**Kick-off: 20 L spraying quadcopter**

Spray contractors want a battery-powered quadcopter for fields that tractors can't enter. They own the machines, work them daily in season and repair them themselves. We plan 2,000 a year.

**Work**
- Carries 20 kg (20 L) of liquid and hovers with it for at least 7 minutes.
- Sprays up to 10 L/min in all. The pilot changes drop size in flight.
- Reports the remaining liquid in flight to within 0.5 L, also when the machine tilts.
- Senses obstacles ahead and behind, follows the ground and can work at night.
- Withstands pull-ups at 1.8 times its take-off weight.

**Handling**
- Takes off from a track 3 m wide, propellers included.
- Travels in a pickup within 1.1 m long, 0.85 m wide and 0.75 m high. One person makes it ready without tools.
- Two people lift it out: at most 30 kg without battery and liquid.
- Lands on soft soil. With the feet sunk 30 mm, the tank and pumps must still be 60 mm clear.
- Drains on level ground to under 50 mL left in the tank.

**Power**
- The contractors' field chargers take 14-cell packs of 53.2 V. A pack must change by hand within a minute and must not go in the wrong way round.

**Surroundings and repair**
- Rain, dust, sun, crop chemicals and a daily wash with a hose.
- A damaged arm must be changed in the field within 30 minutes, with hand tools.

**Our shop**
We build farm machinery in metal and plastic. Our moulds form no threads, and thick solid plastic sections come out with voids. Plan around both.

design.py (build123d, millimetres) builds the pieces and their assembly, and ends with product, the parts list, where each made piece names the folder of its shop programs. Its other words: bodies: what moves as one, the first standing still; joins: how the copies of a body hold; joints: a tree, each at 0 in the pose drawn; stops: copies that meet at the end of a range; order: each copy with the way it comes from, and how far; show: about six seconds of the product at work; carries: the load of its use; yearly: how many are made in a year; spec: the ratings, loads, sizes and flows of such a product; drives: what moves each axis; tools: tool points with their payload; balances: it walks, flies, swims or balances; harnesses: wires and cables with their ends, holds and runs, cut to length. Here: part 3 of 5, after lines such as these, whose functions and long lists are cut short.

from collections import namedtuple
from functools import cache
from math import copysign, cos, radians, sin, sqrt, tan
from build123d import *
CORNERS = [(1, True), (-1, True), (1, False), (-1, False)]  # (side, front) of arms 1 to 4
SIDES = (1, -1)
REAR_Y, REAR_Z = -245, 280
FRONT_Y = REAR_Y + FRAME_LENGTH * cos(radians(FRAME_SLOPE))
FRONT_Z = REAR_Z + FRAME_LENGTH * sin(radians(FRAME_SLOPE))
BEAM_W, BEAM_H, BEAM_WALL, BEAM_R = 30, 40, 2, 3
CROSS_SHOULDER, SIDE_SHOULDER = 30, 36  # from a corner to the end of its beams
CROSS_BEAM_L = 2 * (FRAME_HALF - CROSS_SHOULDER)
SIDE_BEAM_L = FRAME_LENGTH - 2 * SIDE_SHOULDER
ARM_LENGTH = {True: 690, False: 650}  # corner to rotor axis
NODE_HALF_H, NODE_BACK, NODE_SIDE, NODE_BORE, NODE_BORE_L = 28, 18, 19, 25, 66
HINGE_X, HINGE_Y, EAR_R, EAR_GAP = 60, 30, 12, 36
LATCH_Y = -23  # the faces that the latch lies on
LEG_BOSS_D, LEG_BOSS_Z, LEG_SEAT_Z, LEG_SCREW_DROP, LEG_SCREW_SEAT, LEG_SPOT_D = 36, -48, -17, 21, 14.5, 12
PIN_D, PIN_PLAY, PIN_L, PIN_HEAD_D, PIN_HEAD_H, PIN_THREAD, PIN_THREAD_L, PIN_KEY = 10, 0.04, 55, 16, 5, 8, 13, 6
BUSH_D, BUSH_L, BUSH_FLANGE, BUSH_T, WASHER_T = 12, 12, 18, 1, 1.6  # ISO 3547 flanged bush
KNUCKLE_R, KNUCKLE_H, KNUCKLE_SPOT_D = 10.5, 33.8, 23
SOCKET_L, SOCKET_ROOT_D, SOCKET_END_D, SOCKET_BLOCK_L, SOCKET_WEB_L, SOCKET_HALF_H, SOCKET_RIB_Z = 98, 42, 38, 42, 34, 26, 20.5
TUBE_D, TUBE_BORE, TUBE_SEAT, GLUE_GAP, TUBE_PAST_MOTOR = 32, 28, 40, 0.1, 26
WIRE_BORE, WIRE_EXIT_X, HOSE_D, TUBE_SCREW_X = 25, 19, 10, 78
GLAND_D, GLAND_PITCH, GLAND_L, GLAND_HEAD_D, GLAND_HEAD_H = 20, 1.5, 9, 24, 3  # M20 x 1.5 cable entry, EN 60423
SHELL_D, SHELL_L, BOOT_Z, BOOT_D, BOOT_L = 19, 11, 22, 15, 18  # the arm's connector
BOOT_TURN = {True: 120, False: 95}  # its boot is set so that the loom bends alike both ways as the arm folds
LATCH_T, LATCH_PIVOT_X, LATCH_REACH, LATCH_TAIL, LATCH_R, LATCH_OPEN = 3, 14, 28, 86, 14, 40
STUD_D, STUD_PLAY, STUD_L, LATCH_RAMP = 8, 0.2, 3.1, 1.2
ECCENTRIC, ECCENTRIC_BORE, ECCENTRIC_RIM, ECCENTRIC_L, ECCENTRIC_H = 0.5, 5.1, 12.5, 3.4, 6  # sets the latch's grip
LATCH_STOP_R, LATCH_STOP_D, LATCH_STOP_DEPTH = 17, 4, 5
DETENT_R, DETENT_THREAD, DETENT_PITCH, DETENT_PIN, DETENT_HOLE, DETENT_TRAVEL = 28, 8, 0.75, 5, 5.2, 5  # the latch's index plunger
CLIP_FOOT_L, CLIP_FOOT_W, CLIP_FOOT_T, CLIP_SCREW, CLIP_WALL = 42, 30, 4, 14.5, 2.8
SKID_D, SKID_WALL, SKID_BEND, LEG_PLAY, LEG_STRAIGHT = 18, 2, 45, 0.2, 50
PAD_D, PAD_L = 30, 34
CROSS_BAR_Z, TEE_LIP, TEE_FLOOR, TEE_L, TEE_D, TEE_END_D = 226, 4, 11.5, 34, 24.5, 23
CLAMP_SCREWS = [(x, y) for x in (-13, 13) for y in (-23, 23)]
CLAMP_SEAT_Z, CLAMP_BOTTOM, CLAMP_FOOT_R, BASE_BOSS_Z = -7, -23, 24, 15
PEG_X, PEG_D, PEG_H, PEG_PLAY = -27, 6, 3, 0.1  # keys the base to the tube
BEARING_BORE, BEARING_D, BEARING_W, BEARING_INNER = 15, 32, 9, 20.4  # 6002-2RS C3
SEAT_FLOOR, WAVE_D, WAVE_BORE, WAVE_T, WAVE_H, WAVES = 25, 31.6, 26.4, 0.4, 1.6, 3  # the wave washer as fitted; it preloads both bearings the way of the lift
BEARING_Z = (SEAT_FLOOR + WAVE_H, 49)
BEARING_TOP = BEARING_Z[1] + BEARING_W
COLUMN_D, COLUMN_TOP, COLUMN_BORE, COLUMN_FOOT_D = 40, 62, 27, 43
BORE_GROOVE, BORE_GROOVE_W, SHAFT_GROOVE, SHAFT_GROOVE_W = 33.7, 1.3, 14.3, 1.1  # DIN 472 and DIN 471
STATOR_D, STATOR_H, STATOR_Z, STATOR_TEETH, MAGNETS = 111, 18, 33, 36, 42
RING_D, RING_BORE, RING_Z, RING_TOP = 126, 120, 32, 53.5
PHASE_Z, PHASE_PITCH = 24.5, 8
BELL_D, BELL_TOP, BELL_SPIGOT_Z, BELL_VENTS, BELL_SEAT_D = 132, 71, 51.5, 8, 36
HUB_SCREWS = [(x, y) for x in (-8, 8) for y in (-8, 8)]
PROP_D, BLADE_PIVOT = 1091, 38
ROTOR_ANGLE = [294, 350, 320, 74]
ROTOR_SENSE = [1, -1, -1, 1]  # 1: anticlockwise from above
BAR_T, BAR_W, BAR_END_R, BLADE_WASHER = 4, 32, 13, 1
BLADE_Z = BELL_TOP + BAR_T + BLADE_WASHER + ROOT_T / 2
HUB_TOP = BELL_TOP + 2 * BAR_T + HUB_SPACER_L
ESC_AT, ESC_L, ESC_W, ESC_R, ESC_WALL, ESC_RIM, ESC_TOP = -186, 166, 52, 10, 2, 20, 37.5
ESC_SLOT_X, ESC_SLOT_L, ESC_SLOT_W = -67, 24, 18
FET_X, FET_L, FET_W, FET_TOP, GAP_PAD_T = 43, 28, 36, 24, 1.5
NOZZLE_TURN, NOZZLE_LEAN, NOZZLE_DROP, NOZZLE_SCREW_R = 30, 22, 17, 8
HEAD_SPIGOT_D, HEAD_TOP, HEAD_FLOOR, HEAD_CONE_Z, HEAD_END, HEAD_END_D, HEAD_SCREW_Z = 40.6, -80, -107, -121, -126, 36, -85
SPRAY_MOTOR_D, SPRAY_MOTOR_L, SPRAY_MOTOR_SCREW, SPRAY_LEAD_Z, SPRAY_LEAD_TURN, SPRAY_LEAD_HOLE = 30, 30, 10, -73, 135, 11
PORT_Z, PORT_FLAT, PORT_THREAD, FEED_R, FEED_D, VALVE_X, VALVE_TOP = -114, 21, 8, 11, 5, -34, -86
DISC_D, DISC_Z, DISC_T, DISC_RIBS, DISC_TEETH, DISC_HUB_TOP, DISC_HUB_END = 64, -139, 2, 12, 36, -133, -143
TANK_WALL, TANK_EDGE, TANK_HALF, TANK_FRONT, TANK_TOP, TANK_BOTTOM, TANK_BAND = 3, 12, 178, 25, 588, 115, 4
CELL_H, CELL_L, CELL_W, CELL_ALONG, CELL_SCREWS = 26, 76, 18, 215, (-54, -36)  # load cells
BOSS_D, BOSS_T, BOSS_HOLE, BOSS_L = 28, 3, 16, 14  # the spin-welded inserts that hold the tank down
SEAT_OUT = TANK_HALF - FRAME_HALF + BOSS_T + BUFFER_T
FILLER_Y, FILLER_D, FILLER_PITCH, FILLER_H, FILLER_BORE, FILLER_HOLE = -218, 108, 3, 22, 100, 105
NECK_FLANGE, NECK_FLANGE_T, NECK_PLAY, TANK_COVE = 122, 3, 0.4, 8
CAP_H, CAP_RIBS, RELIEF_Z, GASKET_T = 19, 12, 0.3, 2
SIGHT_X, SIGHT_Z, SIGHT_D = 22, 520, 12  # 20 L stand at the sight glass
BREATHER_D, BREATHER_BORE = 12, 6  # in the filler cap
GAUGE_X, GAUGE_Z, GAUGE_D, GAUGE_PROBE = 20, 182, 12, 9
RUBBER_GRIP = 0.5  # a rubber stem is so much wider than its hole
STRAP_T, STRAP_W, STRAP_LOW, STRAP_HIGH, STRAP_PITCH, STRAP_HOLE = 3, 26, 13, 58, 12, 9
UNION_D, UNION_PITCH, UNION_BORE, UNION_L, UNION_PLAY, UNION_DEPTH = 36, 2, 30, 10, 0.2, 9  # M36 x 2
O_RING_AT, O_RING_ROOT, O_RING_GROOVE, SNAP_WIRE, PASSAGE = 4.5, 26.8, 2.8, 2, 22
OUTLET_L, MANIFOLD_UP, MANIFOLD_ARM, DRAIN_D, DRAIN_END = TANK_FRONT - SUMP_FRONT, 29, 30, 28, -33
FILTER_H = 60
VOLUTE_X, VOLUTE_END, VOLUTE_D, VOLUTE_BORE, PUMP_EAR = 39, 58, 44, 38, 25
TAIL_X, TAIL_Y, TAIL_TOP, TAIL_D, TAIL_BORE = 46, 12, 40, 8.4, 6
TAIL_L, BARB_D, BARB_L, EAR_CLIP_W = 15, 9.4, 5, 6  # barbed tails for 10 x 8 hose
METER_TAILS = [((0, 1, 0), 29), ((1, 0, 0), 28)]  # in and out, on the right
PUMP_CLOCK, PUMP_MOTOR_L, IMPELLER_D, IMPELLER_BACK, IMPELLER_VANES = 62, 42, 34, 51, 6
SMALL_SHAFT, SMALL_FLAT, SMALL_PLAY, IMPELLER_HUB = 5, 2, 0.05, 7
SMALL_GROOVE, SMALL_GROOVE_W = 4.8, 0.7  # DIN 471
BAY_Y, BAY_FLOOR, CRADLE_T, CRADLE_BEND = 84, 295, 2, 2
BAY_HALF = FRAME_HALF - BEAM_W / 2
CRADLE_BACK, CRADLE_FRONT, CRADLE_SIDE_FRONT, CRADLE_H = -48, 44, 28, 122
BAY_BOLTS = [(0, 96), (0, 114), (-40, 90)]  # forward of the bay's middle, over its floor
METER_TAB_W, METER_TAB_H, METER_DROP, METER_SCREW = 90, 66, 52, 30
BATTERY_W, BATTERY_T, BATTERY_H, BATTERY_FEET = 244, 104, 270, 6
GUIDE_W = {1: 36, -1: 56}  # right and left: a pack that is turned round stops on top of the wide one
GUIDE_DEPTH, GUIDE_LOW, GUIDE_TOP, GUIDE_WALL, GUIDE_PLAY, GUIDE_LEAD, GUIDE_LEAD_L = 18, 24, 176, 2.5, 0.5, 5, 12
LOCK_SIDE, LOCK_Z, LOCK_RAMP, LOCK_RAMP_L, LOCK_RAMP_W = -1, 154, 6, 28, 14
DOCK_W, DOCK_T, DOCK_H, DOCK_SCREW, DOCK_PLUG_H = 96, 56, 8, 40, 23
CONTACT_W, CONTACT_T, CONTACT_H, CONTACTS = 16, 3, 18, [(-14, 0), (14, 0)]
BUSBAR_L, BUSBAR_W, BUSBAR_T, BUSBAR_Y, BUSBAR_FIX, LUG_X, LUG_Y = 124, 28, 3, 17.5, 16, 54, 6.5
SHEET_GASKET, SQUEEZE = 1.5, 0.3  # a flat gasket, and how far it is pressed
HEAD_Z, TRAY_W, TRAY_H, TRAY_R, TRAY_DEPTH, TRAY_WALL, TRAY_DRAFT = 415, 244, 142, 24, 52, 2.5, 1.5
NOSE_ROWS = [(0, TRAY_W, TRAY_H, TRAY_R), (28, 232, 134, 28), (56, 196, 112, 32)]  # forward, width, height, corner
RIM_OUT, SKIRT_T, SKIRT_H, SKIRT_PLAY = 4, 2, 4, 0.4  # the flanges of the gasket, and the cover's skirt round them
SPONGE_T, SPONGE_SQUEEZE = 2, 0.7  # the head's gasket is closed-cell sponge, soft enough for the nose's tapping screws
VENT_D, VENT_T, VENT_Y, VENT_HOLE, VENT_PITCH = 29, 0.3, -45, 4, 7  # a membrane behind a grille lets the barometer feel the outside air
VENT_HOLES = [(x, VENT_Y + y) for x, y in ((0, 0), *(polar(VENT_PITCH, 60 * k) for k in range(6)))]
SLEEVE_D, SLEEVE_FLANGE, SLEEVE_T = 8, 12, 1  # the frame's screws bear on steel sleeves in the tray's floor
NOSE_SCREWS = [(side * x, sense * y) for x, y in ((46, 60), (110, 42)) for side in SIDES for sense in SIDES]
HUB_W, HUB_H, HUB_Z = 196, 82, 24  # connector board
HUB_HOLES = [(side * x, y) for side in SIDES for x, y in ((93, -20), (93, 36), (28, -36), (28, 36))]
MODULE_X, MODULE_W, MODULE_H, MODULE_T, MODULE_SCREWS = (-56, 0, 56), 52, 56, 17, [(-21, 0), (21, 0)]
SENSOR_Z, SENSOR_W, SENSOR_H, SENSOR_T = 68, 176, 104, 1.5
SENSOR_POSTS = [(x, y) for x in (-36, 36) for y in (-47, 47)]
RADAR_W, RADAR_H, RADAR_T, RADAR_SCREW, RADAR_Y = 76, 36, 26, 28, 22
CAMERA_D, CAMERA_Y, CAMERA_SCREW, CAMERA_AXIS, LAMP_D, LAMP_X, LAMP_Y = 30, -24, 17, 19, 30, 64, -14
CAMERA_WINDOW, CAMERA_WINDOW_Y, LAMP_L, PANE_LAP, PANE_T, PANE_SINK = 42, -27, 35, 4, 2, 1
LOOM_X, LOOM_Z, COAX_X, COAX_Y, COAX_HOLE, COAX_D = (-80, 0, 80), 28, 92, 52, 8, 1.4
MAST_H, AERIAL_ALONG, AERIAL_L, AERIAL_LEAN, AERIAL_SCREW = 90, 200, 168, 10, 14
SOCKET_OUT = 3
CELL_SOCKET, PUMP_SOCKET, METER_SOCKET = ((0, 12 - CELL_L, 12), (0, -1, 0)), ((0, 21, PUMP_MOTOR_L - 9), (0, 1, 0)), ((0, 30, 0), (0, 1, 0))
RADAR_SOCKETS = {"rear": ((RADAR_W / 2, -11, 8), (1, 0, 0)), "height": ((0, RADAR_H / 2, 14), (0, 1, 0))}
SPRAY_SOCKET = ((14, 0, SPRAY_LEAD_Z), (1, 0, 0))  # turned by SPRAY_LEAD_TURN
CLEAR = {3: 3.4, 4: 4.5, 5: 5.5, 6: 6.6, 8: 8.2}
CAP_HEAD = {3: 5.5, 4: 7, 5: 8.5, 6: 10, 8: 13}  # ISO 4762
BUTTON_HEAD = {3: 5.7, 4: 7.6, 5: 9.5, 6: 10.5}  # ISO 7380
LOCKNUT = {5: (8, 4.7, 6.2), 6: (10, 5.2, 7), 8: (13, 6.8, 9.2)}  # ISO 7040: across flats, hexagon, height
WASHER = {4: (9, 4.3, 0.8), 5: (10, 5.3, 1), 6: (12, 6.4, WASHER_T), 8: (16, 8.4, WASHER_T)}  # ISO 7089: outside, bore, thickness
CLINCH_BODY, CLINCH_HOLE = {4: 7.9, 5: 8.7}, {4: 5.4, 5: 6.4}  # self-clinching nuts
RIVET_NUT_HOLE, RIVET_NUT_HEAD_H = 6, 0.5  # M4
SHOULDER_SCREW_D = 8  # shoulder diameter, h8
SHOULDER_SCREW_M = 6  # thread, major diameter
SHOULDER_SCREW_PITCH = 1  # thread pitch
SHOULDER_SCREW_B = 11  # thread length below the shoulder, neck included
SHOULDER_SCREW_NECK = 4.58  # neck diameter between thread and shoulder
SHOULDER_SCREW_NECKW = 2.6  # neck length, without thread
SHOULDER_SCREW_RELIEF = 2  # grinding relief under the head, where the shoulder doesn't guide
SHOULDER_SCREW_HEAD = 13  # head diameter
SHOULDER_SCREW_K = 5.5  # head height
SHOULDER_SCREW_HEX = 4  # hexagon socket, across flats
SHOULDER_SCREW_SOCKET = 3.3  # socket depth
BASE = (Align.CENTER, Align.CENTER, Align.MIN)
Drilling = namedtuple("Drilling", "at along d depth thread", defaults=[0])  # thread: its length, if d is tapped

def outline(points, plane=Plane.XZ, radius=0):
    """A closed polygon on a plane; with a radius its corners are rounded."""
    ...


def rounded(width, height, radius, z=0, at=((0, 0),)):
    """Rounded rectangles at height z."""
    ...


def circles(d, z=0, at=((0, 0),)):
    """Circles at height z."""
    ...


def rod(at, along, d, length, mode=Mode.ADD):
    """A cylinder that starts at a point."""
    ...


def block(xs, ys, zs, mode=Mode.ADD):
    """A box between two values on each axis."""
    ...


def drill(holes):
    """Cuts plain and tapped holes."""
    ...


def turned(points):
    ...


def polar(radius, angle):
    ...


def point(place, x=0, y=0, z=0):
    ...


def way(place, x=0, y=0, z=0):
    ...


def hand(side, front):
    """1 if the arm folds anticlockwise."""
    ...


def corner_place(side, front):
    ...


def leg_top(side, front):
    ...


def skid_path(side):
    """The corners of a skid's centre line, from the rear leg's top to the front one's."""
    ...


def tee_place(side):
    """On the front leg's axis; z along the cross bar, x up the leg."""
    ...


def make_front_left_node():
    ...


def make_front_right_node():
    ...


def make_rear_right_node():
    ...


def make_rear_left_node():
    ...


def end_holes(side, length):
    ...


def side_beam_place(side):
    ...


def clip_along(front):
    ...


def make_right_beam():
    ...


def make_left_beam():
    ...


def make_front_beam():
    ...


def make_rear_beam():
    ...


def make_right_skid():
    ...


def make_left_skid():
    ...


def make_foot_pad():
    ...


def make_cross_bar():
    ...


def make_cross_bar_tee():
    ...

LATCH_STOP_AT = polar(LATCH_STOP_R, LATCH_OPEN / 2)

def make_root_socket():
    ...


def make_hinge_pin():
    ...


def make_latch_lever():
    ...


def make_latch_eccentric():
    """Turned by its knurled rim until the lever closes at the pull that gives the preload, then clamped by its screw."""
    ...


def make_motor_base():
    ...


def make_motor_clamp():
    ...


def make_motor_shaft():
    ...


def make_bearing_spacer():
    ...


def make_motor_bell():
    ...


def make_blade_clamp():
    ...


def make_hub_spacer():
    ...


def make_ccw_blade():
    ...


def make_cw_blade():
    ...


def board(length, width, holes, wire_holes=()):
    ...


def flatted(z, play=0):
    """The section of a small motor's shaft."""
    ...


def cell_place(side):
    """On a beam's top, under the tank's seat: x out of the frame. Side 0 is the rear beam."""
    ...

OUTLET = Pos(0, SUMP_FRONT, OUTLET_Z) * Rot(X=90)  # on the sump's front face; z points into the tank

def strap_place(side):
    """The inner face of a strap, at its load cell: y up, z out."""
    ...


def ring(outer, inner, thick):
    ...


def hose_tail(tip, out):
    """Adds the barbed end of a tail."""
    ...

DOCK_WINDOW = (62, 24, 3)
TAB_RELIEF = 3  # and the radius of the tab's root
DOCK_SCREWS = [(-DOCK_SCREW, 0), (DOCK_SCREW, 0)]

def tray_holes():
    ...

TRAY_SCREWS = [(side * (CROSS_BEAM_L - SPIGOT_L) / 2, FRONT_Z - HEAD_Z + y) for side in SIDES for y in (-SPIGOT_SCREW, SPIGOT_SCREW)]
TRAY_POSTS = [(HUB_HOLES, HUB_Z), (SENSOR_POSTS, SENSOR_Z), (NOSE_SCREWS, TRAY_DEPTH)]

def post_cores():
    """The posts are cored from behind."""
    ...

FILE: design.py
def head_rim(out, z=0):
    return rounded(TRAY_W + 2 * out, TRAY_H + 2 * out, TRAY_R + out, z)


def tray_moulding():
    with BuildPart() as part:
        extrude(rounded(TRAY_W, TRAY_H, TRAY_R, TRAY_DEPTH), -TRAY_DEPTH, taper=TRAY_DRAFT)
        chamfer(part.edges().group_by(Axis.Z)[0], 6)
        extrude(head_rim(RIM_OUT, TRAY_DEPTH), -TRAY_WALL)
        with BuildPart(mode=Mode.SUBTRACT) as room:
            extrude(rounded(TRAY_W - 2 * TRAY_WALL, TRAY_H - 2 * TRAY_WALL, TRAY_R - TRAY_WALL, TRAY_DEPTH), TRAY_WALL - TRAY_DEPTH, taper=TRAY_DRAFT)
            chamfer(room.edges().group_by(Axis.Z)[0], 4.5)
        for places, top in TRAY_POSTS:
            extrude(circles(7 + 2 * top * tan(radians(TRAY_DRAFT)), 0, places), top, taper=TRAY_DRAFT)
            extrude(circles(2.3, top, places), -9.5, mode=Mode.SUBTRACT)
        add(post_cores(), mode=Mode.SUBTRACT)
        extrude(circles(SLEEVE_D + GLUE_GAP, 0, TRAY_SCREWS), TRAY_WALL, mode=Mode.SUBTRACT)
        extrude(circles(COAX_HOLE, 0, [(side * COAX_X, COAX_Y) for side in SIDES]), TRAY_WALL, mode=Mode.SUBTRACT)
        extrude(circles(VENT_HOLE, 0, VENT_HOLES), TRAY_WALL, taper=TRAY_DRAFT, mode=Mode.SUBTRACT)
    return part.part


def make_head_tray():
    with BuildPart() as part:
        add(tray_moulding())
        drill(tray_holes())
    return part.part


def nose_body(wall=0):
    last = NOSE_ROWS[-1][0]
    with BuildPart() as body:
        loft([rounded(w - 2 * wall, h - 2 * wall, r - wall, z - wall * (z == last)) for z, w, h, r in NOSE_ROWS])
    return body.part


def nose_wells(width, z=0):
    """A slot from each screw out through the nearer wall."""
    with BuildSketch(Plane.XY.offset(z)) as wells:
        for x, y in NOSE_SCREWS:
            sideways = TRAY_W / 2 - abs(x) < TRAY_H / 2 - abs(y)
            with Locations((x + copysign(9, x) * sideways, y + copysign(9, y) * (not sideways))):
                RectangleRounded(width + 18, width, width / 2 - 0.5, rotation=90 * (not sideways))
    return wells.sketch


def nose_room():
    face = NOSE_ROWS[-1][0]
    with BuildPart() as room:
        add(nose_body(TRAY_WALL))
        extrude(nose_wells(14, face), -face, taper=1, mode=Mode.SUBTRACT)
        extrude(head_rim(RIM_OUT + SKIRT_PLAY, -SKIRT_H), SKIRT_H, taper=1)
    return room.part


PANES = [(CAMERA_WINDOW, [(0, CAMERA_WINDOW_Y)]), (LAMP_D, [(side * LAMP_X, LAMP_Y) for side in SIDES])]


def make_nose_cover():
    """The radar looks through its wall, camera and lamps through bonded panes."""
    face = NOSE_ROWS[-1][0]
    with BuildPart() as part:
        add(nose_body())
        extrude(head_rim(RIM_OUT + SKIRT_PLAY + SKIRT_T, -SKIRT_H), SKIRT_H + TRAY_WALL, taper=1)
        add(nose_room(), mode=Mode.SUBTRACT)
        extrude(nose_wells(10, face), TRAY_WALL - face, taper=1, mode=Mode.SUBTRACT)
        extrude(circles(CLEAR[3], 0, NOSE_SCREWS), TRAY_WALL, mode=Mode.SUBTRACT)
        for d, places in PANES:
            extrude(circles(d, face, places), -TRAY_WALL, mode=Mode.SUBTRACT)
            extrude(circles(d + 2 * PANE_LAP + 0.6, face, places), -PANE_SINK, mode=Mode.SUBTRACT)
    return part.part


def make_head_gasket():
    """An ear seals each screw's post."""
    with BuildPart() as part:
        extrude(head_rim(RIM_OUT) - (head_rim(-TRAY_WALL) - nose_wells(9)) - circles(3, 0, NOSE_SCREWS), SPONGE_T)
    return part.part


SENSOR_SCREWS = [(-RADAR_SCREW, RADAR_Y), (RADAR_SCREW, RADAR_Y), (-CAMERA_SCREW, CAMERA_Y), (CAMERA_SCREW, CAMERA_Y), (LAMP_X, LAMP_Y - 7), (-LAMP_X, LAMP_Y - 7)]
SENSOR_LEADS = [(0, RADAR_Y), (0, CAMERA_Y), (LAMP_X, LAMP_Y + 7), (-LAMP_X, LAMP_Y + 7)]


def make_sensor_plate():
    with BuildPart() as part:
        extrude(rounded(SENSOR_W, SENSOR_H, 24), SENSOR_T)
        for d, places in ((CLEAR[3], SENSOR_POSTS), (CLEAR[4], SENSOR_SCREWS), (12, SENSOR_LEADS)):
            extrude(circles(d, 0, places), SENSOR_T, mode=Mode.SUBTRACT)
    return part.part


MODULE_HOLES = [(x + dx, dy) for x in MODULE_X for dx, dy in MODULE_SCREWS]
PEG_HOLES = [(x + side * half, 3.5 - HUB_H / 2) for x, half in zip(LOOM_X, (8.35, 12.85, 8.35)) for side in SIDES]  # of the 16- and 22-pin Micro-Fit sockets


def make_connector_board():
    return board(HUB_W, HUB_H, HUB_HOLES + MODULE_HOLES + PEG_HOLES)


# ---- Standard parts and bought units


def screw(d, length, head, key):
    """head: its outline above z = 0, from the rim to the axis."""
    with BuildPart() as part:
        revolve(outline([(0, -length), (0.38 * d, -length), (d / 2, 0.12 * d - length), (d / 2, 0), *head]))
        with BuildSketch(Plane.XY.offset(head[-1][1])):
            RegularPolygon(key / 2, 6, major_radius=False)
        extrude(amount=-0.55 * head[-1][1], mode=Mode.SUBTRACT)
    return part.part


def make_cap_screw(d, length):
    r = CAP_HEAD[d] / 2
    return screw(d, length, [(r, 0), (r, 0.9 * d), (0.9 * r, d), (0, d)], 0.78 * d)


def make_button_screw(d, length):
    r, h = BUTTON_HEAD[d] / 2, 0.55 * d
    return screw(d, length, [(r, 0), (r, 0.15 * h), (0.9 * r, 0.4 * h), (0.7 * r, 0.75 * h), (0.42 * r, h), (0, h)], 0.6 * d)


def make_tapping_screw():
    with BuildPart() as part:
        revolve(outline([(0, -9.5), (0.3, -9.5), (1.45, -7.2), (1.45, 0), (2.75, 0), (2.75, 1.4), (1.8, 2.4), (0, 2.4)]))
        with Locations((0, 0, 2.4)):
            Box(2.8, 0.7, 2.6, mode=Mode.SUBTRACT)
            Box(0.7, 2.8, 2.6, mode=Mode.SUBTRACT)
    return part.part


def make_locknut(d):
    flats, hexagon, height = LOCKNUT[d]
    with BuildPart() as part:
        with BuildSketch():
            RegularPolygon(flats / 2, 6, major_radius=False)
        extrude(amount=hexagon)
        extrude(circles(0.94 * flats, hexagon), height - hexagon, taper=20)
        Hole(d / 2)
    return part.part


def make_clinch_nut(d):
    body, shank = CLINCH_BODY[d] / 2, CLINCH_HOLE[d] / 2
    return turned([(d / 2, 2), (body, 2), (body, 0), (shank, 0), (shank, -0.9), (d / 2, -0.9)])


def make_rivet_nut():
    r = RIVET_NUT_HOLE / 2  # without the collar that folds up behind the wall
    return turned([(2.35, RIVET_NUT_HEAD_H), (3.45, RIVET_NUT_HEAD_H), (3.45, 0), (r, 0), (r, -9.6), (r - 0.4, -10), (2, -10), (2, -5.5), (2.35, -5.5)])


def make_latch_stud():
    with BuildPart() as part:
        with Locations((0, 0, STUD_L)):
            add(screw(6, 12, [(6.5, 0), (6.5, 3.5), (6, 4), (0, 4)], 4))
        Cylinder(STUD_D / 2, STUD_L, align=BASE)
    return part.part


def make_shoulder_screw(length):
    down = (Align.CENTER, Align.CENTER, Align.MAX)
    with BuildPart() as screw:
        with Locations((0, 0, length + SHOULDER_SCREW_K)):
            Cylinder(SHOULDER_SCREW_HEAD / 2, SHOULDER_SCREW_K, align=down)
        chamfer(screw.edges().group_by(Axis.Z)[-1], 0.04 * SHOULDER_SCREW_HEAD)
        with BuildSketch(Plane.XY.offset(length + SHOULDER_SCREW_K)):
            RegularPolygon(SHOULDER_SCREW_HEX / 2, 6, major_radius=False)
        extrude(amount=-SHOULDER_SCREW_SOCKET, mode=Mode.SUBTRACT)
        with Locations((0, 0, length)):
            Cylinder(0.47 * SHOULDER_SCREW_D, SHOULDER_SCREW_RELIEF, align=down)
        with Locations((0, 0, length - SHOULDER_SCREW_RELIEF)):
            Cylinder(SHOULDER_SCREW_D / 2, length - SHOULDER_SCREW_RELIEF, align=down)  # the ground shoulder
        chamfer(screw.edges().group_by(Axis.Z)[0], 0.03 * SHOULDER_SCREW_D)
        Cylinder(SHOULDER_SCREW_NECK / 2, SHOULDER_SCREW_NECKW, align=down)
        with Locations((0, 0, -SHOULDER_SCREW_NECKW)):
            Cylinder(SHOULDER_SCREW_M / 2, SHOULDER_SCREW_B - SHOULDER_SCREW_NECKW, align=down)  # the thread, at its major diameter
        chamfer(screw.edges().group_by(Axis.Z)[0], 0.6 * SHOULDER_SCREW_PITCH)
    return screw.part


def cable_socket(at, along, d=6):
    """The threaded mouth of a round socket on a unit's face."""
    rod(Vector(at) - Vector(along), along, d, SOCKET_OUT + 1)


def make_latch_stop():
    return turned([(0, 0), (1.6, 0), (2, 0.6), (2.04, LATCH_STOP_DEPTH - 1), (2, LATCH_STOP_DEPTH), (2, 7.4), (1.6, 8), (0, 8)])  # its ridges as driven in


def make_latch_lock_body():
    """The lever's underside lies on z = 0."""
    with BuildPart() as part:
        extrude(circles(DETENT_THREAD, LATCH_T), 0.2 - LATCH_T)
        with BuildSketch(Plane.XY.offset(LATCH_T)):
            RegularPolygon(5, 6, major_radius=False)
        extrude(amount=8)
        Hole(DETENT_PIN / 2 + 0.03)
    return part.part


def make_latch_lock_pin():
    r, tip, knob = DETENT_PIN / 2, 0.4 - DETENT_TRAVEL, LATCH_T + 8
    return turned([(0, tip), (r - 0.5, tip), (r, tip + 0.5), (r, knob), (6.5, knob), (7, knob + 4), (10, knob + 7), (9.5, knob + 10), (0, knob + 11)])


def make_hinge_bush():
    bore = PIN_D / 2 + 0.01
    return turned([(bore, BUSH_T), (BUSH_FLANGE / 2, BUSH_T), (BUSH_FLANGE / 2, 0), (BUSH_D / 2, 0), (BUSH_D / 2, BUSH_T - BUSH_L + 0.8), (BUSH_D / 2 - 0.3, BUSH_T - BUSH_L), (bore, BUSH_T - BUSH_L)])


def make_socket_plug():
    """The root socket's face lies on z = 0."""
    with BuildPart() as part:
        extrude(circles(GLAND_D), 3 - GLAND_L)
        extrude(circles(GLAND_HEAD_D), GLAND_HEAD_H, taper=15)
        block((-7, 7), (-1, 1), (1, GLAND_HEAD_H), Mode.SUBTRACT)
    return part.part


def make_arm_receptacle():
    with BuildPart() as part:
        extrude(circles(GLAND_D), -GLAND_L)
        with BuildSketch():
            Circle(GLAND_HEAD_D / 2)
            Rectangle(GLAND_HEAD_D, GLAND_HEAD_D - 2, mode=Mode.INTERSECT)
        extrude(amount=GLAND_HEAD_H)
        extrude(circles(SHELL_D, GLAND_HEAD_H), SHELL_L)
    return part.part


def make_arm_plug():
    """Its coupling nut's face lies on z = 0."""
    r, end = GLAND_HEAD_D / 2, BOOT_Z + BOOT_D / 2 + 2.5
    with BuildPart() as part:
        revolve(outline([(SHELL_D / 2, 0), (r, 0), (r, SHELL_L + 2), (r - 2, SHELL_L + 3), (r - 2, end - 2), (r - 4, end), (0, end), (0, SHELL_L), (SHELL_D / 2, SHELL_L)]))
        rod((0, 0, BOOT_Z), (1, 0, 0), BOOT_D, BOOT_L)
        extrude(circles(3, 0, [polar(r + 0.7, 30 * k) for k in range(12)]), SHELL_L + 3, mode=Mode.SUBTRACT)  # grip flutes
    return part.part


def grommet(hole, bore):
    """Its stem is tight in the hole, and its lips press on both faces of the wall."""
    r, lip, near, far = (hole + RUBBER_GRIP) / 2, hole / 2 + min(2, hole / 8), -0.2, 0.2 - TRAY_WALL
    return turned([(bore / 2, 1.5), (lip, 1.5), (lip, near), (r, near), (r, far), (lip, far), (lip, -TRAY_WALL - 1.5), (bore / 2, -TRAY_WALL - 1.5)])

def make_tray_sleeve():
    bore = CLEAR[5] / 2
    return turned([(bore, 0), (SLEEVE_D / 2, 0), (SLEEVE_D / 2, TRAY_WALL), (SLEEVE_FLANGE / 2, TRAY_WALL), (SLEEVE_FLANGE / 2, TRAY_WALL + SLEEVE_T), (bore, TRAY_WALL + SLEEVE_T)])


def make_head_vent():
    with BuildPart() as part:
        Cylinder(VENT_D / 2, VENT_T, align=BASE)
    return part.part


def make_pane(window):
    with BuildPart() as part:
        Cylinder(window / 2 + PANE_LAP, PANE_T, align=BASE)
    return part.part


def tube_length(front):
    return ARM_LENGTH[front] - HINGE_X - TUBE_SEAT + TUBE_PAST_MOTOR


def make_arm_tube(front):
    length = tube_length(front)
    with BuildPart() as part:
        rod((0, 0, 0), (1, 0, 0), TUBE_D, length)
        rod((0, 0, 0), (1, 0, 0), TUBE_BORE, length, Mode.SUBTRACT)
        rod((TUBE_SCREW_X - TUBE_SEAT, 0, -TUBE_D), (0, 0, 1), 4.1, 2 * TUBE_D, Mode.SUBTRACT)
        rod((length - TUBE_PAST_MOTOR + PEG_X, 0, 0), (0, 0, 1), PEG_D + PEG_PLAY, TUBE_D, Mode.SUBTRACT)
        extrude(rounded(ESC_SLOT_L, ESC_SLOT_W, 6, 0, [(length - TUBE_PAST_MOTOR + ESC_AT + ESC_SLOT_X, 0)]), TUBE_D, mode=Mode.SUBTRACT)
    return part.part


def circlip(outer, inner, thick, gap):
    with BuildPart() as part:
        add(ring(outer, inner, thick))
        block((-gap / 2, gap / 2), (0, -outer), (0, thick), Mode.SUBTRACT)
    return part.part


def make_wave_washer():
    rise = (WAVE_H - WAVE_T) / 2
    rims = [Edge.make_spline([(*polar(d / 2, angle), rise + polar(rise, WAVES * angle)[0]) for angle in range(0, 360, 10)], periodic=True) for d in (WAVE_BORE, WAVE_D)]
    with BuildPart() as part:
        extrude(Face.make_surface_from_curves(*rims), WAVE_T, dir=(0, 0, 1))
    return part.part


def o_ring(bore, cord):
    with BuildPart() as part:
        Torus((bore + cord) / 2, cord / 2)
    return part.part


def make_snap_ring():
    with BuildPart() as part:
        with BuildSketch(Plane.XZ):
            with Locations((UNION_BORE / 2, 0)):
                Circle(SNAP_WIRE / 2)
        revolve(revolution_arc=345)
    return part.part


TOOTH_ROOT, TOOTH_W, SHOE_T = 39, 3.6, 1.5


def make_stator_core():
    with BuildPart() as part:
        with BuildSketch(Plane.XY.offset(STATOR_Z)):
            Circle(TOOTH_ROOT)
            with PolarLocations((TOOTH_ROOT + STATOR_D / 2) / 2 - 1, STATOR_TEETH):
                Rectangle(STATOR_D / 2 - TOOTH_ROOT, TOOTH_W)
            with PolarLocations((STATOR_D - SHOE_T) / 2, STATOR_TEETH):
                Rectangle(SHOE_T, 7.6)
            with PolarLocations(29, 12):
                Circle(5.5, mode=Mode.SUBTRACT)
            Circle((COLUMN_D + 0.04) / 2, mode=Mode.SUBTRACT)
        extrude(amount=STATOR_H)
    return part.part


def make_stator_winding():
    with BuildPart() as coil:
        with BuildSketch(Plane.YZ.offset(TOOTH_ROOT + 1.5)):
            with Locations((0, STATOR_Z + STATOR_H / 2)):
                SlotOverall(STATOR_H + 7, 6.8, rotation=90)
                Rectangle(TOOTH_W, STATOR_H, mode=Mode.SUBTRACT)
        extrude(amount=13)
    with BuildPart() as part:
        with Locations((0, 0, STATOR_Z - 4.5)):
            add(ring(2 * TOOTH_ROOT + 12, 2 * TOOTH_ROOT + 5, 2))  # links between the coils
        with PolarLocations(0, STATOR_TEETH):
            add(coil.part)
        block((-46, -40), (-1.5 * PHASE_PITCH, 1.5 * PHASE_PITCH), (PHASE_Z - 3, STATOR_Z - 4))  # lead-out
    return part.part


def make_magnet_ring():
    with BuildPart() as part:
        with Locations((0, 0, RING_Z)):
            add(ring(RING_D, RING_BORE + 0.06, RING_TOP - RING_Z))
        with BuildSketch(Plane.XY.offset(STATOR_Z)):
            with PolarLocations(RING_BORE / 2 - 1.5, MAGNETS):
                Rectangle(4, 7)
        extrude(amount=STATOR_H)
    return part.part


def make_gap_pad():
    with BuildPart() as part:
        Box(FET_L, FET_W, GAP_PAD_T, align=BASE)
    return part.part


def make_spray_motor():
    top = HEAD_FLOOR + SPRAY_MOTOR_L
    with BuildPart() as part:
        extrude(circles(SPRAY_MOTOR_D, HEAD_FLOOR), SPRAY_MOTOR_L)
        with Locations(Rot(Z=SPRAY_LEAD_TURN)):
            block((4, 14), (-4.5, 4.5), (top - 1, SPRAY_LEAD_Z + 5))
            cable_socket(*SPRAY_SOCKET, 7.6)
        extrude(circles(14, HEAD_FLOOR + 4), SPRAY_MOTOR_L - 8, mode=Mode.SUBTRACT)
        extrude(circles(8.1, HEAD_FLOOR), 4, mode=Mode.SUBTRACT)
        extrude(circles(3, HEAD_FLOOR, [(0, side * SPRAY_MOTOR_SCREW) for side in SIDES]), 8, mode=Mode.SUBTRACT)
    return part.part


def make_spray_rotor():
    with BuildPart() as part:
        extrude(circles(13, HEAD_FLOOR + 4.1), SPRAY_MOTOR_L - 8.2)
        extrude(circles(8, DISC_HUB_TOP), HEAD_FLOOR + 5 - DISC_HUB_TOP)
        extrude(flatted(DISC_HUB_TOP), DISC_HUB_END - 8 - DISC_HUB_TOP)
    return part.part


def make_drip_valve():
    with BuildPart() as part:
        rod((-PORT_FLAT + 6, 0, PORT_Z), (-1, 0, 0), PORT_THREAD, 7)
        rod((-PORT_FLAT, 0, PORT_Z), (-1, 0, 0), 12, 20)
        rod((VALVE_X - 7, 0, PORT_Z), (-1, 0, 0), 22, 10)  # diaphragm cap
        rod((VALVE_X, 0, PORT_Z), (0, 0, 1), TAIL_D, VALVE_TOP - PORT_Z - TAIL_L)
        hose_tail((VALVE_X, 0, VALVE_TOP), (0, 0, 1))
        rod((-PORT_FLAT + 6, 0, PORT_Z), (-1, 0, 0), FEED_D + 0.5, 24, Mode.SUBTRACT)
        rod((VALVE_X, 0, PORT_Z), (0, 0, 1), FEED_D, VALVE_TOP - PORT_Z, Mode.SUBTRACT)
    return part.part


def make_pump_motor():
    """z runs out of the pump from its flange."""
    spigot = (VOLUTE_BORE - UNION_PLAY) / 2
    with BuildPart() as part:
        revolve(outline([(9, -5.5), (spigot, -5.5), (spigot, -4), (spigot - 1.1, -4), (spigot - 1.1, -2), (spigot, -2), (spigot, 0), (21, 0), (21, PUMP_MOTOR_L - 2), (19, PUMP_MOTOR_L),
                         (0, PUMP_MOTOR_L), (0, 28), (10, 28), (10, -2), (9, -2)]))
        with BuildSketch():
            Circle(VOLUTE_D / 2)
            SlotCenterToCenter(2 * PUMP_EAR, 9)
            Circle(15, mode=Mode.SUBTRACT)
            with Locations((-PUMP_EAR, 0), (PUMP_EAR, 0)):
                Circle(CLEAR[3] / 2, mode=Mode.SUBTRACT)
        extrude(amount=2)
        cable_socket(*PUMP_SOCKET, 8)
    return part.part


def make_pump_rotor():
    seat = IMPELLER_BACK - VOLUTE_END
    with BuildPart() as part:
        extrude(circles(19.9, -1.9), 29.8)
        extrude(circles(10, seat), -seat)
        extrude(flatted(seat), -IMPELLER_HUB - 2)
        with Locations((0, 0, seat - IMPELLER_HUB - SMALL_GROOVE_W)):
            add(ring(2 * SMALL_SHAFT, SMALL_GROOVE, SMALL_GROOVE_W), mode=Mode.SUBTRACT)
    return part.part


def barbed_stem(hole):
    """A rubber stem that seals in the tank's wall and catches behind it."""
    r = (hole + RUBBER_GRIP) / 2
    return [(r - 1, -8), (r + 0.6, -TANK_WALL - 0.5), (r, -TANK_WALL - 0.3), (r, 0)]


def make_breather():
    return turned([(BREATHER_BORE / 2, -8), *barbed_stem(BREATHER_D), (11, 0), (11, 2), (8, 4), (BREATHER_BORE / 2, 4)])


def make_sight_glass():
    return turned([(0, 3), (3.5, 3), (3.5, -8), *barbed_stem(SIGHT_D), (11, 0), (11, 4), (8, 7), (5, 7), (4, 5), (0, 5)])


def make_tank_insert():
    """The tank's wall lies under z = 0; the thread is blind."""
    stem = (BOSS_HOLE - NECK_PLAY) / 2
    return turned([(0, -BOSS_L), (stem - 1, -BOSS_L), (stem, -TANK_WALL), (stem, 0), (BOSS_D / 2, 0), (BOSS_D / 2, BOSS_T), (3, BOSS_T), (3, BOSS_T - 12), (0, BOSS_T - 12)])


def make_outlet_filter():
    """Its rim is caught between the manifold's spigot and the outlet neck; the mesh over its windows is left off."""
    r = PASSAGE / 2 - 0.5
    with BuildPart() as part:
        revolve(outline([(r - 1.2, 0), (UNION_BORE / 2 - 1, 0), (UNION_BORE / 2 - 1, 0.5), (r, 0.5), (r - 1, FILTER_H), (0, FILTER_H), (0, FILTER_H - 1.5), (r - 2.2, FILTER_H - 1.5)]))
        with Locations((0, 0, 9), (0, 0, 9 + (FILTER_H - 9) / 2)):
            with PolarLocations(r, 4):
                Box(r, 10, (FILTER_H - 9) / 2 - 3, align=BASE, mode=Mode.SUBTRACT)
    return part.part


def make_level_gauge():
    r = GAUGE_PROBE / 2
    return turned([(0, -24), (r - 0.6, -24), (r, -11), (r + 0.5, -8.6), (r, -8.2), (r, 2), (10, 2), (10, 10), (5, 14), (0, 14)])


def make_gauge_seal():
    """The probe squeezes it against the hole by a fifth."""
    bore = GAUGE_PROBE / 2 - 0.2
    return turned([(bore, -8), *barbed_stem(GAUGE_D), (9, 0), (9, 2), (bore, 2)])


def make_ear_clip():
    """Pinched shut behind a tail's barb, and drawn with the hose's wall in it."""
    with BuildPart() as part:
        with BuildSketch(Plane.XY.offset(-BARB_L - 0.5)):
            Circle(HOSE_D / 2 + 0.7)
            with Locations((0, HOSE_D / 2 + 1.5)):
                RectangleRounded(4.5, 3, 1)
            Circle(TAIL_D / 2, mode=Mode.SUBTRACT)
        extrude(amount=-EAR_CLIP_W)
    return part.part


def meter_tails(side):
    """The tip, direction and length of one channel's tails."""
    return [(Vector(side * (TAIL_X + x * length), 19 + y * length, 0), Vector(side * x, y, 0), length) for (x, y, _), length in METER_TAILS]


def make_flow_meter():
    """Its back lies on y = 0."""
    with BuildPart() as part:
        block((-56, 56), (0, 30), (-15, 15))
        fillet(part.edges().filter_by(Axis.Y), 4)
        cable_socket(*METER_SOCKET)
        for side in SIDES:
            for tip, out, length in meter_tails(side):
                hose_tail(tip, out)
                rod(tip - out * TAIL_L, -out, TAIL_D + 2, 4)
                rod(tip, -out, TAIL_BORE - 0.2 * abs(out.X), length + 4, Mode.SUBTRACT)
            rod((side * METER_SCREW, 0, 0), (0, 1, 0), 4, 8, Mode.SUBTRACT)
    return part.part


def make_load_cell():
    tail, half = 12 - CELL_L, CELL_W / 2
    with BuildPart() as part:
        block((-half, half), (tail, 12), (3, CELL_H - 4))
        block((-half, half), (tail, -27), (0, 3))
        block((0, SEAT_OUT), (-12, 12), (5, CELL_H - 4))
        block((6, 16), (-8, 8), (CELL_H - 4, CELL_H))  # the tank rests here
        cable_socket(*CELL_SOCKET)
        rod((-half, -19, 12.5), (1, 0, 0), 12, CELL_W, Mode.SUBTRACT)
        extrude(circles(5, 0, [(0, y) for y in CELL_SCREWS]), 14, mode=Mode.SUBTRACT)
        for side in SIDES:
            rod((SEAT_OUT, side * STRAP_PITCH / 2, STRAP_LOW), (-1, 0, 0), 4, 10, Mode.SUBTRACT)
    return part.part


def make_battery():
    top, groove = BATTERY_FEET + BATTERY_H, BAY_HALF - CRADLE_T - GUIDE_DEPTH - GUIDE_PLAY
    with BuildPart() as part:
        extrude(rounded(BATTERY_W, BATTERY_T, 10, BATTERY_FEET), BATTERY_H)
        chamfer(part.edges().group_by(Axis.Z)[-1], 5)
        extrude(rounded(12, 12, 3, 0, [(side * (BATTERY_W / 2 - 8), y) for side in SIDES for y in (-36, 36)]), BATTERY_FEET)
        with BuildSketch(Plane.XZ):  # handle
            with Locations((0, top)):
                RectangleRounded(140, 64, 18)
                RectangleRounded(112, 44, 10, mode=Mode.SUBTRACT)
        extrude(amount=10, both=True)
        extrude(circles(18, top, [(90, 0)]), 2)  # power button
        for side in SIDES:
            block((side * groove, side * BATTERY_W), (-GUIDE_W[side] / 2 - GUIDE_PLAY, GUIDE_W[side] / 2 + GUIDE_PLAY), (0, top), Mode.SUBTRACT)
            with Locations(*[(x, side * BATTERY_T / 2, top / 2) for x in range(-80, 81, 20)]):
                Box(8, 4, BATTERY_H - 70, mode=Mode.SUBTRACT)  # cooling channels
        rod((LOCK_SIDE * groove, 0, LOCK_Z), (-LOCK_SIDE, 0, 0), 7, 6, Mode.SUBTRACT)
        ramp = [(groove - LOCK_RAMP, 0), (groove, 0), (groove, LOCK_RAMP_L)]  # pushes the lock pin back as the pack sinks
        extrude(outline([(LOCK_SIDE * x, BATTERY_FEET + z) for x, z in ramp]), LOCK_RAMP_W / 2, both=True, mode=Mode.SUBTRACT)
        extrude(rounded(DOCK_WINDOW[0] - 1, DOCK_WINDOW[1] - 1, 3), DOCK_PLUG_H - 1, mode=Mode.SUBTRACT)
        extrude(rounded(CONTACT_W + 1, CONTACT_T + 0.06, 0.5, 0, CONTACTS), DOCK_PLUG_H + CONTACT_H, mode=Mode.SUBTRACT)  # sprung jaws
    return part.part


DOCK_TERMINALS = [(x, y) for y in (BUSBAR_Y, -BUSBAR_Y) for x in (-BUSBAR_FIX, BUSBAR_FIX)]


def make_battery_socket():
    """Its flange hangs under z = 0."""
    with BuildPart() as part:
        extrude(rounded(DOCK_W, DOCK_T, 4), -DOCK_H)
        extrude(rounded(DOCK_WINDOW[0] - 2, DOCK_WINDOW[1] - 2, 3), DOCK_PLUG_H)
        chamfer(part.edges().group_by(Axis.Z)[-1], 2)
        extrude(rounded(CONTACT_W, CONTACT_T, 1.2, DOCK_PLUG_H, CONTACTS), CONTACT_H)  # plus and minus blades
        chamfer(part.edges().group_by(Axis.Z)[-1], 1)
        extrude(circles(5, -DOCK_H, DOCK_TERMINALS), DOCK_H - 0.2, mode=Mode.SUBTRACT)
        extrude(circles(4, 0, DOCK_SCREWS), 2 - DOCK_H, mode=Mode.SUBTRACT)  # blind, so that no screw can fall on the bars
    return part.part


def make_lock_body():
    with BuildPart() as part:
        extrude(circles(10), -17)
        with BuildSketch():
            RegularPolygon(6.5, 6, major_radius=False)
        extrude(amount=6)
        Hole(2.53)
    return part.part


def make_lock_pin():
    return turned([(0, -22), (2.1, -22), (2.5, -21.6), (2.5, 6.3), (6.5, 6.3), (6.8, 13), (10.5, 18), (10, 22), (6, 25.5), (0, 26.3)])


def make_module():
    """Its open face lies on the connector board, at z = 0."""
    with BuildPart() as part:
        extrude(rounded(MODULE_W, MODULE_H, 5), -MODULE_T)
        chamfer(part.edges().group_by(Axis.Z)[0], 1.5)
        extrude(rounded(30, 16, 2), -9, mode=Mode.SUBTRACT)
        extrude(circles(3, 0, MODULE_SCREWS), -8, mode=Mode.SUBTRACT)
    return part.part


def plug_pocket(pins):
    """The mouth of a JST GH socket in a unit's back."""
    block((-0.7 * pins - 0.6, 0.7 * pins + 0.6), (-2.2, 2.2), (0, 2.5), Mode.SUBTRACT)


def make_radar(ears=False, saddle=False):
    with BuildPart() as part:
        extrude(rounded(RADAR_W, RADAR_H, 6), RADAR_T - 12 * ears)
        fillet(part.edges().group_by(Axis.Z)[-1], 2)
        if ears:
            extrude(rounded(RADAR_W + 24, 14, 5), 3)
            extrude(circles(CLEAR[4], 0, [(side * (RADAR_W / 2 + 6), 0) for side in SIDES]), 3, mode=Mode.SUBTRACT)
        else:
            extrude(circles(4, 0, [(side * RADAR_SCREW, 0) for side in SIDES]), 13, mode=Mode.SUBTRACT)
        if ears or saddle:
            cable_socket(*RADAR_SOCKETS["rear" if ears else "height"])
        else:
            plug_pocket(4)
        if saddle:
            rod((-RADAR_W, 0, 4 - SKID_D / 2), (1, 0, 0), SKID_D, 2 * RADAR_W, Mode.SUBTRACT)
    return part.part


def make_camera_yoke():
    with BuildPart() as part:
        extrude(rounded(CAMERA_D + 12, CAMERA_D, 5), RADAR_T)
        block((-12.3, 12.3), (-CAMERA_D, CAMERA_D), (3.5, RADAR_T), Mode.SUBTRACT)
        plug_pocket(6)
        rod((-16, 0, CAMERA_AXIS), (1, 0, 0), 8.1, 32, Mode.SUBTRACT)
        extrude(circles(4, 0, [(side * CAMERA_SCREW, 0) for side in SIDES]), 9, mode=Mode.SUBTRACT)
    return part.part


def make_camera_barrel():
    with BuildPart() as part:
        rod((-12, 0, 0), (1, 0, 0), CAMERA_D, 24)
        rod((-15.8, 0, 0), (1, 0, 0), 8, 31.6)
        extrude(circles(16, CAMERA_D / 2), -4, taper=30, mode=Mode.SUBTRACT)  # lens
    return part.part


def make_lamp():
    with BuildPart() as part:
        Cylinder(LAMP_D / 2, LAMP_L, align=BASE)
        fillet(part.edges().group_by(Axis.Z)[-1], 2)
        extrude(circles(4, 0, [(0, -7)]), 9, mode=Mode.SUBTRACT)
        block((-3, 3), (4.7, 9.3), (0, 4.5), Mode.SUBTRACT)  # JST PH socket
    return part.part


def make_antenna_mast():
    return turned([(0, -8), (3, -8), (3, 0), (10, 0), (10, 12), (8, 16), (8, MAST_H - 44), (18, MAST_H - 36), (18, MAST_H - 6), (15, MAST_H - 1.5), (10, MAST_H), (0, MAST_H)])


def make_radio_aerial():
    """Its foot lies on x = 0 and its rod hangs down."""
    lean = polar(1, AERIAL_LEAN)
    with BuildPart() as part:
        extrude(Plane.YZ * rounded(38, 18, 5), 3)
        rod((0, 0, 0), (1, 0, 0), 16, 22)
        drill(Drilling((0, side * AERIAL_SCREW, 0), (1, 0, 0), CLEAR[4], 3) for side in SIDES)
        with Locations(Plane((13, 0, 0), z_dir=(lean[1], 0, -lean[0]))):
            Cone(6, 4.5, AERIAL_L, align=BASE)
    return part.part


# ---- Where everything stands


def facing(place, at, along):
    """A place whose z points along a direction, both given in another place."""
    return place * Plane(at, z_dir=along).location


FLIP = Rot(X=180)
WORLD = Location()
NODES = [corner_place(*corner) for corner in CORNERS]
HANDS = [hand(*corner) for corner in CORNERS]
ROOTS = [place * Pos(HINGE_X) for place in NODES]
SOCKETS = [place * (WORLD if h > 0 else FLIP) for place, h in zip(ROOTS, HANDS)]
HINGES = [place * Pos(0, h * HINGE_Y) for place, h in zip(ROOTS, HANDS)]
LATCHES = [place * Pos(LATCH_PIVOT_X, LATCH_Y) * Rot(X=90) for place in SOCKETS]
RECEPTACLES = [place * FLIP * Pos(WIRE_EXIT_X, 0, SOCKET_HALF_H) for place in ROOTS]
ARM_PLUGS = [place * Pos(Z=GLAND_HEAD_H) * Rot(Z=-h * BOOT_TURN[front]) for place, h, (_, front) in zip(RECEPTACLES, HANDS, CORNERS)]
MOTORS = [place * Pos(ARM_LENGTH[front]) for place, (_, front) in zip(NODES, CORNERS)]
ROTORS = [place * Rot(Z=angle) for place, angle in zip(MOTORS, ROTOR_ANGLE)]
HUB_WASHERS = [place * Pos(x, y, HUB_TOP) for place in ROTORS for x, y in HUB_SCREWS]
BLADES = [place * Rot(Z=turn) * Pos(BLADE_PIVOT, 0, BLADE_Z) for place in ROTORS for turn in (0, 180)]
ESCS = [place * Pos(ESC_AT) for place in MOTORS]
ESC_BOARDS = [place * Pos(Z=ESC_RIM) for place in ESCS]
BRACKETS = [place * Rot(Z=side * NOZZLE_TURN) * Pos(Z=CLAMP_BOTTOM - NOZZLE_DROP) for place, side in zip(MOTORS[2:], SIDES)]
NOZZLES = [place * Rot(Y=-NOZZLE_LEAN) for place in BRACKETS]
FRONT_BEAM = Pos(CROSS_BEAM_L / 2, FRONT_Y, FRONT_Z) * Rot(Z=90)
REAR_BEAM = Pos(-CROSS_BEAM_L / 2, REAR_Y, REAR_Z) * Rot(Z=-90)
BEAM_SCREWS = [facing(place, hole.at, -Vector(hole.along)) for place, side, length in ((REAR_BEAM, 1, CROSS_BEAM_L), (side_beam_place(1), 1, SIDE_BEAM_L), (side_beam_place(-1), -1, SIDE_BEAM_L))
               for hole in end_holes(side, length)]
LEG_SCREWS = [facing(WORLD, leg_top(*corner) - Vector(0, 0, LEG_SCREW_DROP) + way(place, 0, -h) * LEG_SCREW_SEAT, way(place, 0, -h)) for corner, place, h in zip(CORNERS, NODES, HANDS)]
PADS = [Plane(inner + (outer - inner).normalized() * (PAD_L / 2 + 18), z_dir=outer - inner).location
        for path in map(skid_path, SIDES) for inner, outer in ((path[3], path[2]), (path[6], path[7]))]
TEES = [tee_place(side) for side in SIDES]
CROSS_BAR = Pos(0, TEES[0].position.Y, CROSS_BAR_Z)
HEIGHT_RADAR = CROSS_BAR * Pos(Z=4 - SKID_D / 2) * FLIP
REAR_RADAR = Pos(0, REAR_Y - BEAM_W / 2 - RIVET_NUT_HEAD_H, REAR_Z) * Rot(X=90)
on_beam = lambda side, along: Pos(point(side_beam_place(side), side * (BEAM_W / 2 + RIVET_NUT_HEAD_H), along - SIDE_SHOULDER)) * Rot(Z=90 - 90 * side)
AERIALS = [on_beam(side, AERIAL_ALONG) for side in SIDES]
CLIPS = [on_beam(side, clip_along(front)) * Rot(X=90 if front else -90) for side, front in CORNERS]
RIVET_NUTS = [*(facing(place, (-RIVET_NUT_HEAD_H, side * AERIAL_SCREW, 0), (1, 0, 0)) for place in AERIALS for side in SIDES),
              *(REAR_RADAR * Pos(side * (RADAR_W / 2 + 6), 0, -RIVET_NUT_HEAD_H) for side in SIDES),
              *(facing(place, (-RIVET_NUT_HEAD_H, 0, side * CLIP_SCREW), (1, 0, 0)) for place in CLIPS for side in SIDES)]
CELLS = [cell_place(side) for side in (1, -1, 0)]
STRAPS = [strap_place(side) for side in (1, -1, 0)]
FILLER = Pos(0, FILLER_Y, TANK_TOP + FILLER_H)
GAUGE = facing(WORLD, (GAUGE_X, TANK_FRONT, GAUGE_Z), (0, 1, 0))
MANIFOLD = OUTLET * Pos(Z=-OUTLET_L - MANIFOLD_UP)
PUMPS = [Pos(MANIFOLD.position) * Rot(Z=90 - 90 * side) * Rot(X=-side * PUMP_CLOCK) for side in SIDES]
PUMP_MOTORS = [place * Plane((VOLUTE_END, 0, 0), x_dir=(0, 1, 0), z_dir=(1, 0, 0)).location for place in PUMPS]
IMPELLERS = [place * Pos(Z=IMPELLER_BACK - VOLUTE_END) * FLIP for place in PUMP_MOTORS]
UNIONS = [*(facing(MANIFOLD, (side * MANIFOLD_ARM, 0, 0), (-side, 0, 0)) for side in SIDES), MANIFOLD * Pos(Z=MANIFOLD_UP)]  # z points into the socket
FILLER_LID = FILLER * Pos(Z=GASKET_T - SQUEEZE)
BAY = Pos(0, BAY_Y, BAY_FLOOR)
DOCK = BAY * Pos(Z=SQUEEZE - SHEET_GASKET - CRADLE_T)
BUSBARS = [DOCK * Pos(0, side * BUSBAR_Y, -DOCK_H - BUSBAR_T) for side in SIDES]  # plus, minus
GUIDES = [BAY * Plane((side * (BAY_HALF - CRADLE_T), 0, 0), x_dir=(0, -side, 0), z_dir=(-side, 0, 0)).location for side in SIDES]
GUIDE_WASHERS = [place * Pos(y, z, GUIDE_WALL) for place in GUIDES for y, z in BAY_BOLTS[:2]]
CRADLE_NUTS = [facing(BAY, (side * (BAY_HALF - CRADLE_T - (GUIDE_WALL + WASHER[5][2]) * (y == 0)), y, z), (-side, 0, 0)) for side in SIDES for y, z in BAY_BOLTS]
GUIDE_BOLTS, CRADLE_BOLTS = ([facing(BAY, (side * (BAY_HALF + BEAM_WALL), y, z), (side, 0, 0)) for side in SIDES for y, z in bolts] for bolts in (BAY_BOLTS[:2], BAY_BOLTS[2:]))
LOCK = GUIDES[1] * Pos(0, LOCK_Z) * FLIP
METER = BAY * Pos(0, CRADLE_BACK - TAB_RELIEF - CRADLE_BEND, -METER_DROP)
TAILS = [tail for pump, nozzle, side in zip(PUMPS, NOZZLES, SIDES)  # each side: pump, meter in, meter out, valve
         for tail in (pump * Pos(TAIL_X, TAIL_Y, TAIL_TOP), *(facing(METER, tip, out) for tip, out, _ in meter_tails(side)), nozzle * Pos(VALVE_X, 0, VALVE_TOP))]
HEAD = Plane((0, FRONT_Y + BEAM_W / 2, HEAD_Z), x_dir=(-1, 0, 0), z_dir=(0, 1, 0)).location
SENSORS = HEAD * Pos(Z=SENSOR_Z + SENSOR_T)
NOSE = HEAD * Pos(Z=TRAY_DEPTH + SPONGE_T - SPONGE_SQUEEZE)
CAMERA_PANES, LAMP_PANES = ([NOSE * Pos(x, y, NOSE_ROWS[-1][0] - PANE_SINK) for x, y in places] for _, places in PANES)
CAMERA = SENSORS * Pos(0, CAMERA_Y, CAMERA_AXIS)

if __name__ == "__main__":
    def copies(shape, places):
        return [place * shape for place in places]

    m4x8, m4x10, m4x14 = (make_button_screw(4, length) for length in (8, 10, 14))
    tapping, m5_nut, module = make_tapping_screw(), make_locknut(5), make_module()
    assembly = Compound(children=[
        REAR_BEAM * make_rear_beam(),  # Rear beam-1
        FRONT_BEAM * make_front_beam(),  # Front beam-1
        side_beam_place(1) * make_right_beam(),  # Right beam-1
        side_beam_place(-1) * make_left_beam(),  # Left beam-1
        NODES[0] * make_front_right_node(),  # Front right node-1
        NODES[1] * make_front_left_node(),  # Front left node-1
        NODES[2] * make_rear_right_node(),  # Rear right node-1
        NODES[3] * make_rear_left_node(),  # Rear left node-1
        *copies(make_button_screw(5, 12), BEAM_SCREWS),  # Beam screw
        Pos(leg_top(1, False)) * make_right_skid(),  # Right skid-1
        Pos(leg_top(-1, False)) * make_left_skid(),  # Left skid-1
        *copies(make_button_screw(5, 10), LEG_SCREWS),  # Leg screw
        *copies(make_foot_pad(), PADS),  # Foot pad
        CROSS_BAR * make_cross_bar(),  # Cross bar-1
        *copies(make_cross_bar_tee(), TEES),  # Cross bar tee
        *copies(ring(SKID_D - 2 * SKID_WALL, 5, 16), [p * Pos(Z=TEE_FLOOR) for p in TEES]),  # Tube insert
        *copies(make_button_screw(5, 30), [p * Pos(Z=-SKID_D / 2 - 0.45) * FLIP for p in TEES]),  # Tee screw
        *copies(make_root_socket(), SOCKETS),  # Root socket
        *copies(make_hinge_bush(), [p * turn * Pos(Z=KNUCKLE_H / 2) for p in HINGES for turn in (WORLD, FLIP)]),  # Hinge bush
        *copies(make_hinge_pin(), [p * Pos(Z=NODE_HALF_H) for p in HINGES]),  # Hinge pin
        *copies(ring(*WASHER[8]), [p * FLIP * Pos(Z=NODE_HALF_H) for p in HINGES]),  # Hinge washer
        *copies(make_locknut(PIN_THREAD), [p * FLIP * Pos(Z=NODE_HALF_H + WASHER_T) for p in HINGES]),  # Hinge nut
        *copies(make_latch_lever(), LATCHES),  # Latch lever
        *copies(make_latch_stud(), LATCHES),  # Latch stud
        *copies(make_latch_eccentric(), [p * Pos(-LATCH_REACH, ECCENTRIC) for p in LATCHES]),  # Latch eccentric
        *copies(make_button_screw(5, 16), [p * Pos(-LATCH_REACH, 0, ECCENTRIC_H) for p in LATCHES]),  # Eccentric screw
        *copies(make_latch_stop(), [p * Pos(*LATCH_STOP_AT, -LATCH_STOP_DEPTH) for p in LATCHES]),  # Latch stop
        *copies(make_latch_lock_body(), [p * Pos(DETENT_R) for p in LATCHES]),  # Latch lock body
        *copies(make_latch_lock_pin(), [p * Pos(DETENT_R) for p in LATCHES]),  # Latch lock pin
        *copies(make_arm_receptacle(), RECEPTACLES),  # Arm receptacle
        *copies(make_arm_plug(), ARM_PLUGS),  # Arm plug
        *copies(make_socket_plug(), [p * Pos(WIRE_EXIT_X, 0, SOCKET_HALF_H) for p in ROOTS]),  # Socket plug
        *copies(make_arm_tube(True), [p * Pos(TUBE_SEAT) for p in ROOTS[:2]]),  # Front arm tube
        *copies(make_arm_tube(False), [p * Pos(TUBE_SEAT) for p in ROOTS[2:]]),  # Rear arm tube
        *copies(make_button_screw(4, 6), [p * turn * Pos(TUBE_SCREW_X, 0, SOCKET_RIB_Z) for p in ROOTS for turn in (WORLD, FLIP)]),  # Tube screw
        *copies(make_motor_base(), MOTORS),  # Motor base
        *copies(make_motor_clamp(), MOTORS),  # Motor clamp
        *copies(make_cap_screw(4, 20), [p * Pos(x, y, CLAMP_SEAT_Z) * FLIP for p in MOTORS for x, y in CLAMP_SCREWS]),  # Clamp screw
        *copies(make_stator_core(), MOTORS),  # Stator core
        *copies(make_stator_winding(), MOTORS),  # Stator winding

        *copies(ring(BEARING_D, BEARING_INNER + 0.1, BEARING_W), [p * Pos(Z=z) for p in MOTORS for z in BEARING_Z]),  # Bearing outer ring
        *copies(ring(BEARING_INNER, BEARING_BORE, BEARING_W), [p * Pos(Z=z) for p in MOTORS for z in BEARING_Z]),  # Bearing inner ring
        *copies(make_bearing_spacer(), [p * Pos(Z=BEARING_Z[0] + BEARING_W) for p in MOTORS]),  # Bearing spacer
        *copies(make_wave_washer(), [p * Pos(Z=SEAT_FLOOR) for p in MOTORS]),  # Wave washer
        *copies(circlip(BORE_GROOVE, 27, 1.2, 6.6), [p * Pos(Z=BEARING_TOP) for p in MOTORS]),  # Bore circlip
        *copies(circlip(18.7, SHAFT_GROOVE, 1, 3.3), [p * Pos(Z=BEARING_Z[0] - SHAFT_GROOVE_W) for p in ROTORS]),  # Shaft circlip
        *copies(make_motor_shaft(), ROTORS),  # Motor shaft
        *copies(make_motor_bell(), ROTORS),  # Motor bell
        *copies(make_magnet_ring(), ROTORS),  # Magnet ring
        *copies(make_blade_clamp(), [p * Pos(Z=z) for p in ROTORS for z in (BELL_TOP, 2 * BLADE_Z - BELL_TOP - BAR_T)]),  # Blade clamp
        *copies(make_hub_spacer(), [p * Pos(Z=BELL_TOP + BAR_T) for p in ROTORS]),  # Hub spacer
        *copies(ring(*WASHER[4]), HUB_WASHERS),  # Hub washer
        *copies(make_cap_screw(4, 35), [p * Pos(Z=WASHER[4][2]) for p in HUB_WASHERS]),  # Hub screw
        *copies(make_ccw_blade(), [p for k, p in enumerate(BLADES) if ROTOR_SENSE[k // 2] > 0]),  # CCW blade
        *copies(make_cw_blade(), [p for k, p in enumerate(BLADES) if ROTOR_SENSE[k // 2] < 0]),  # CW blade
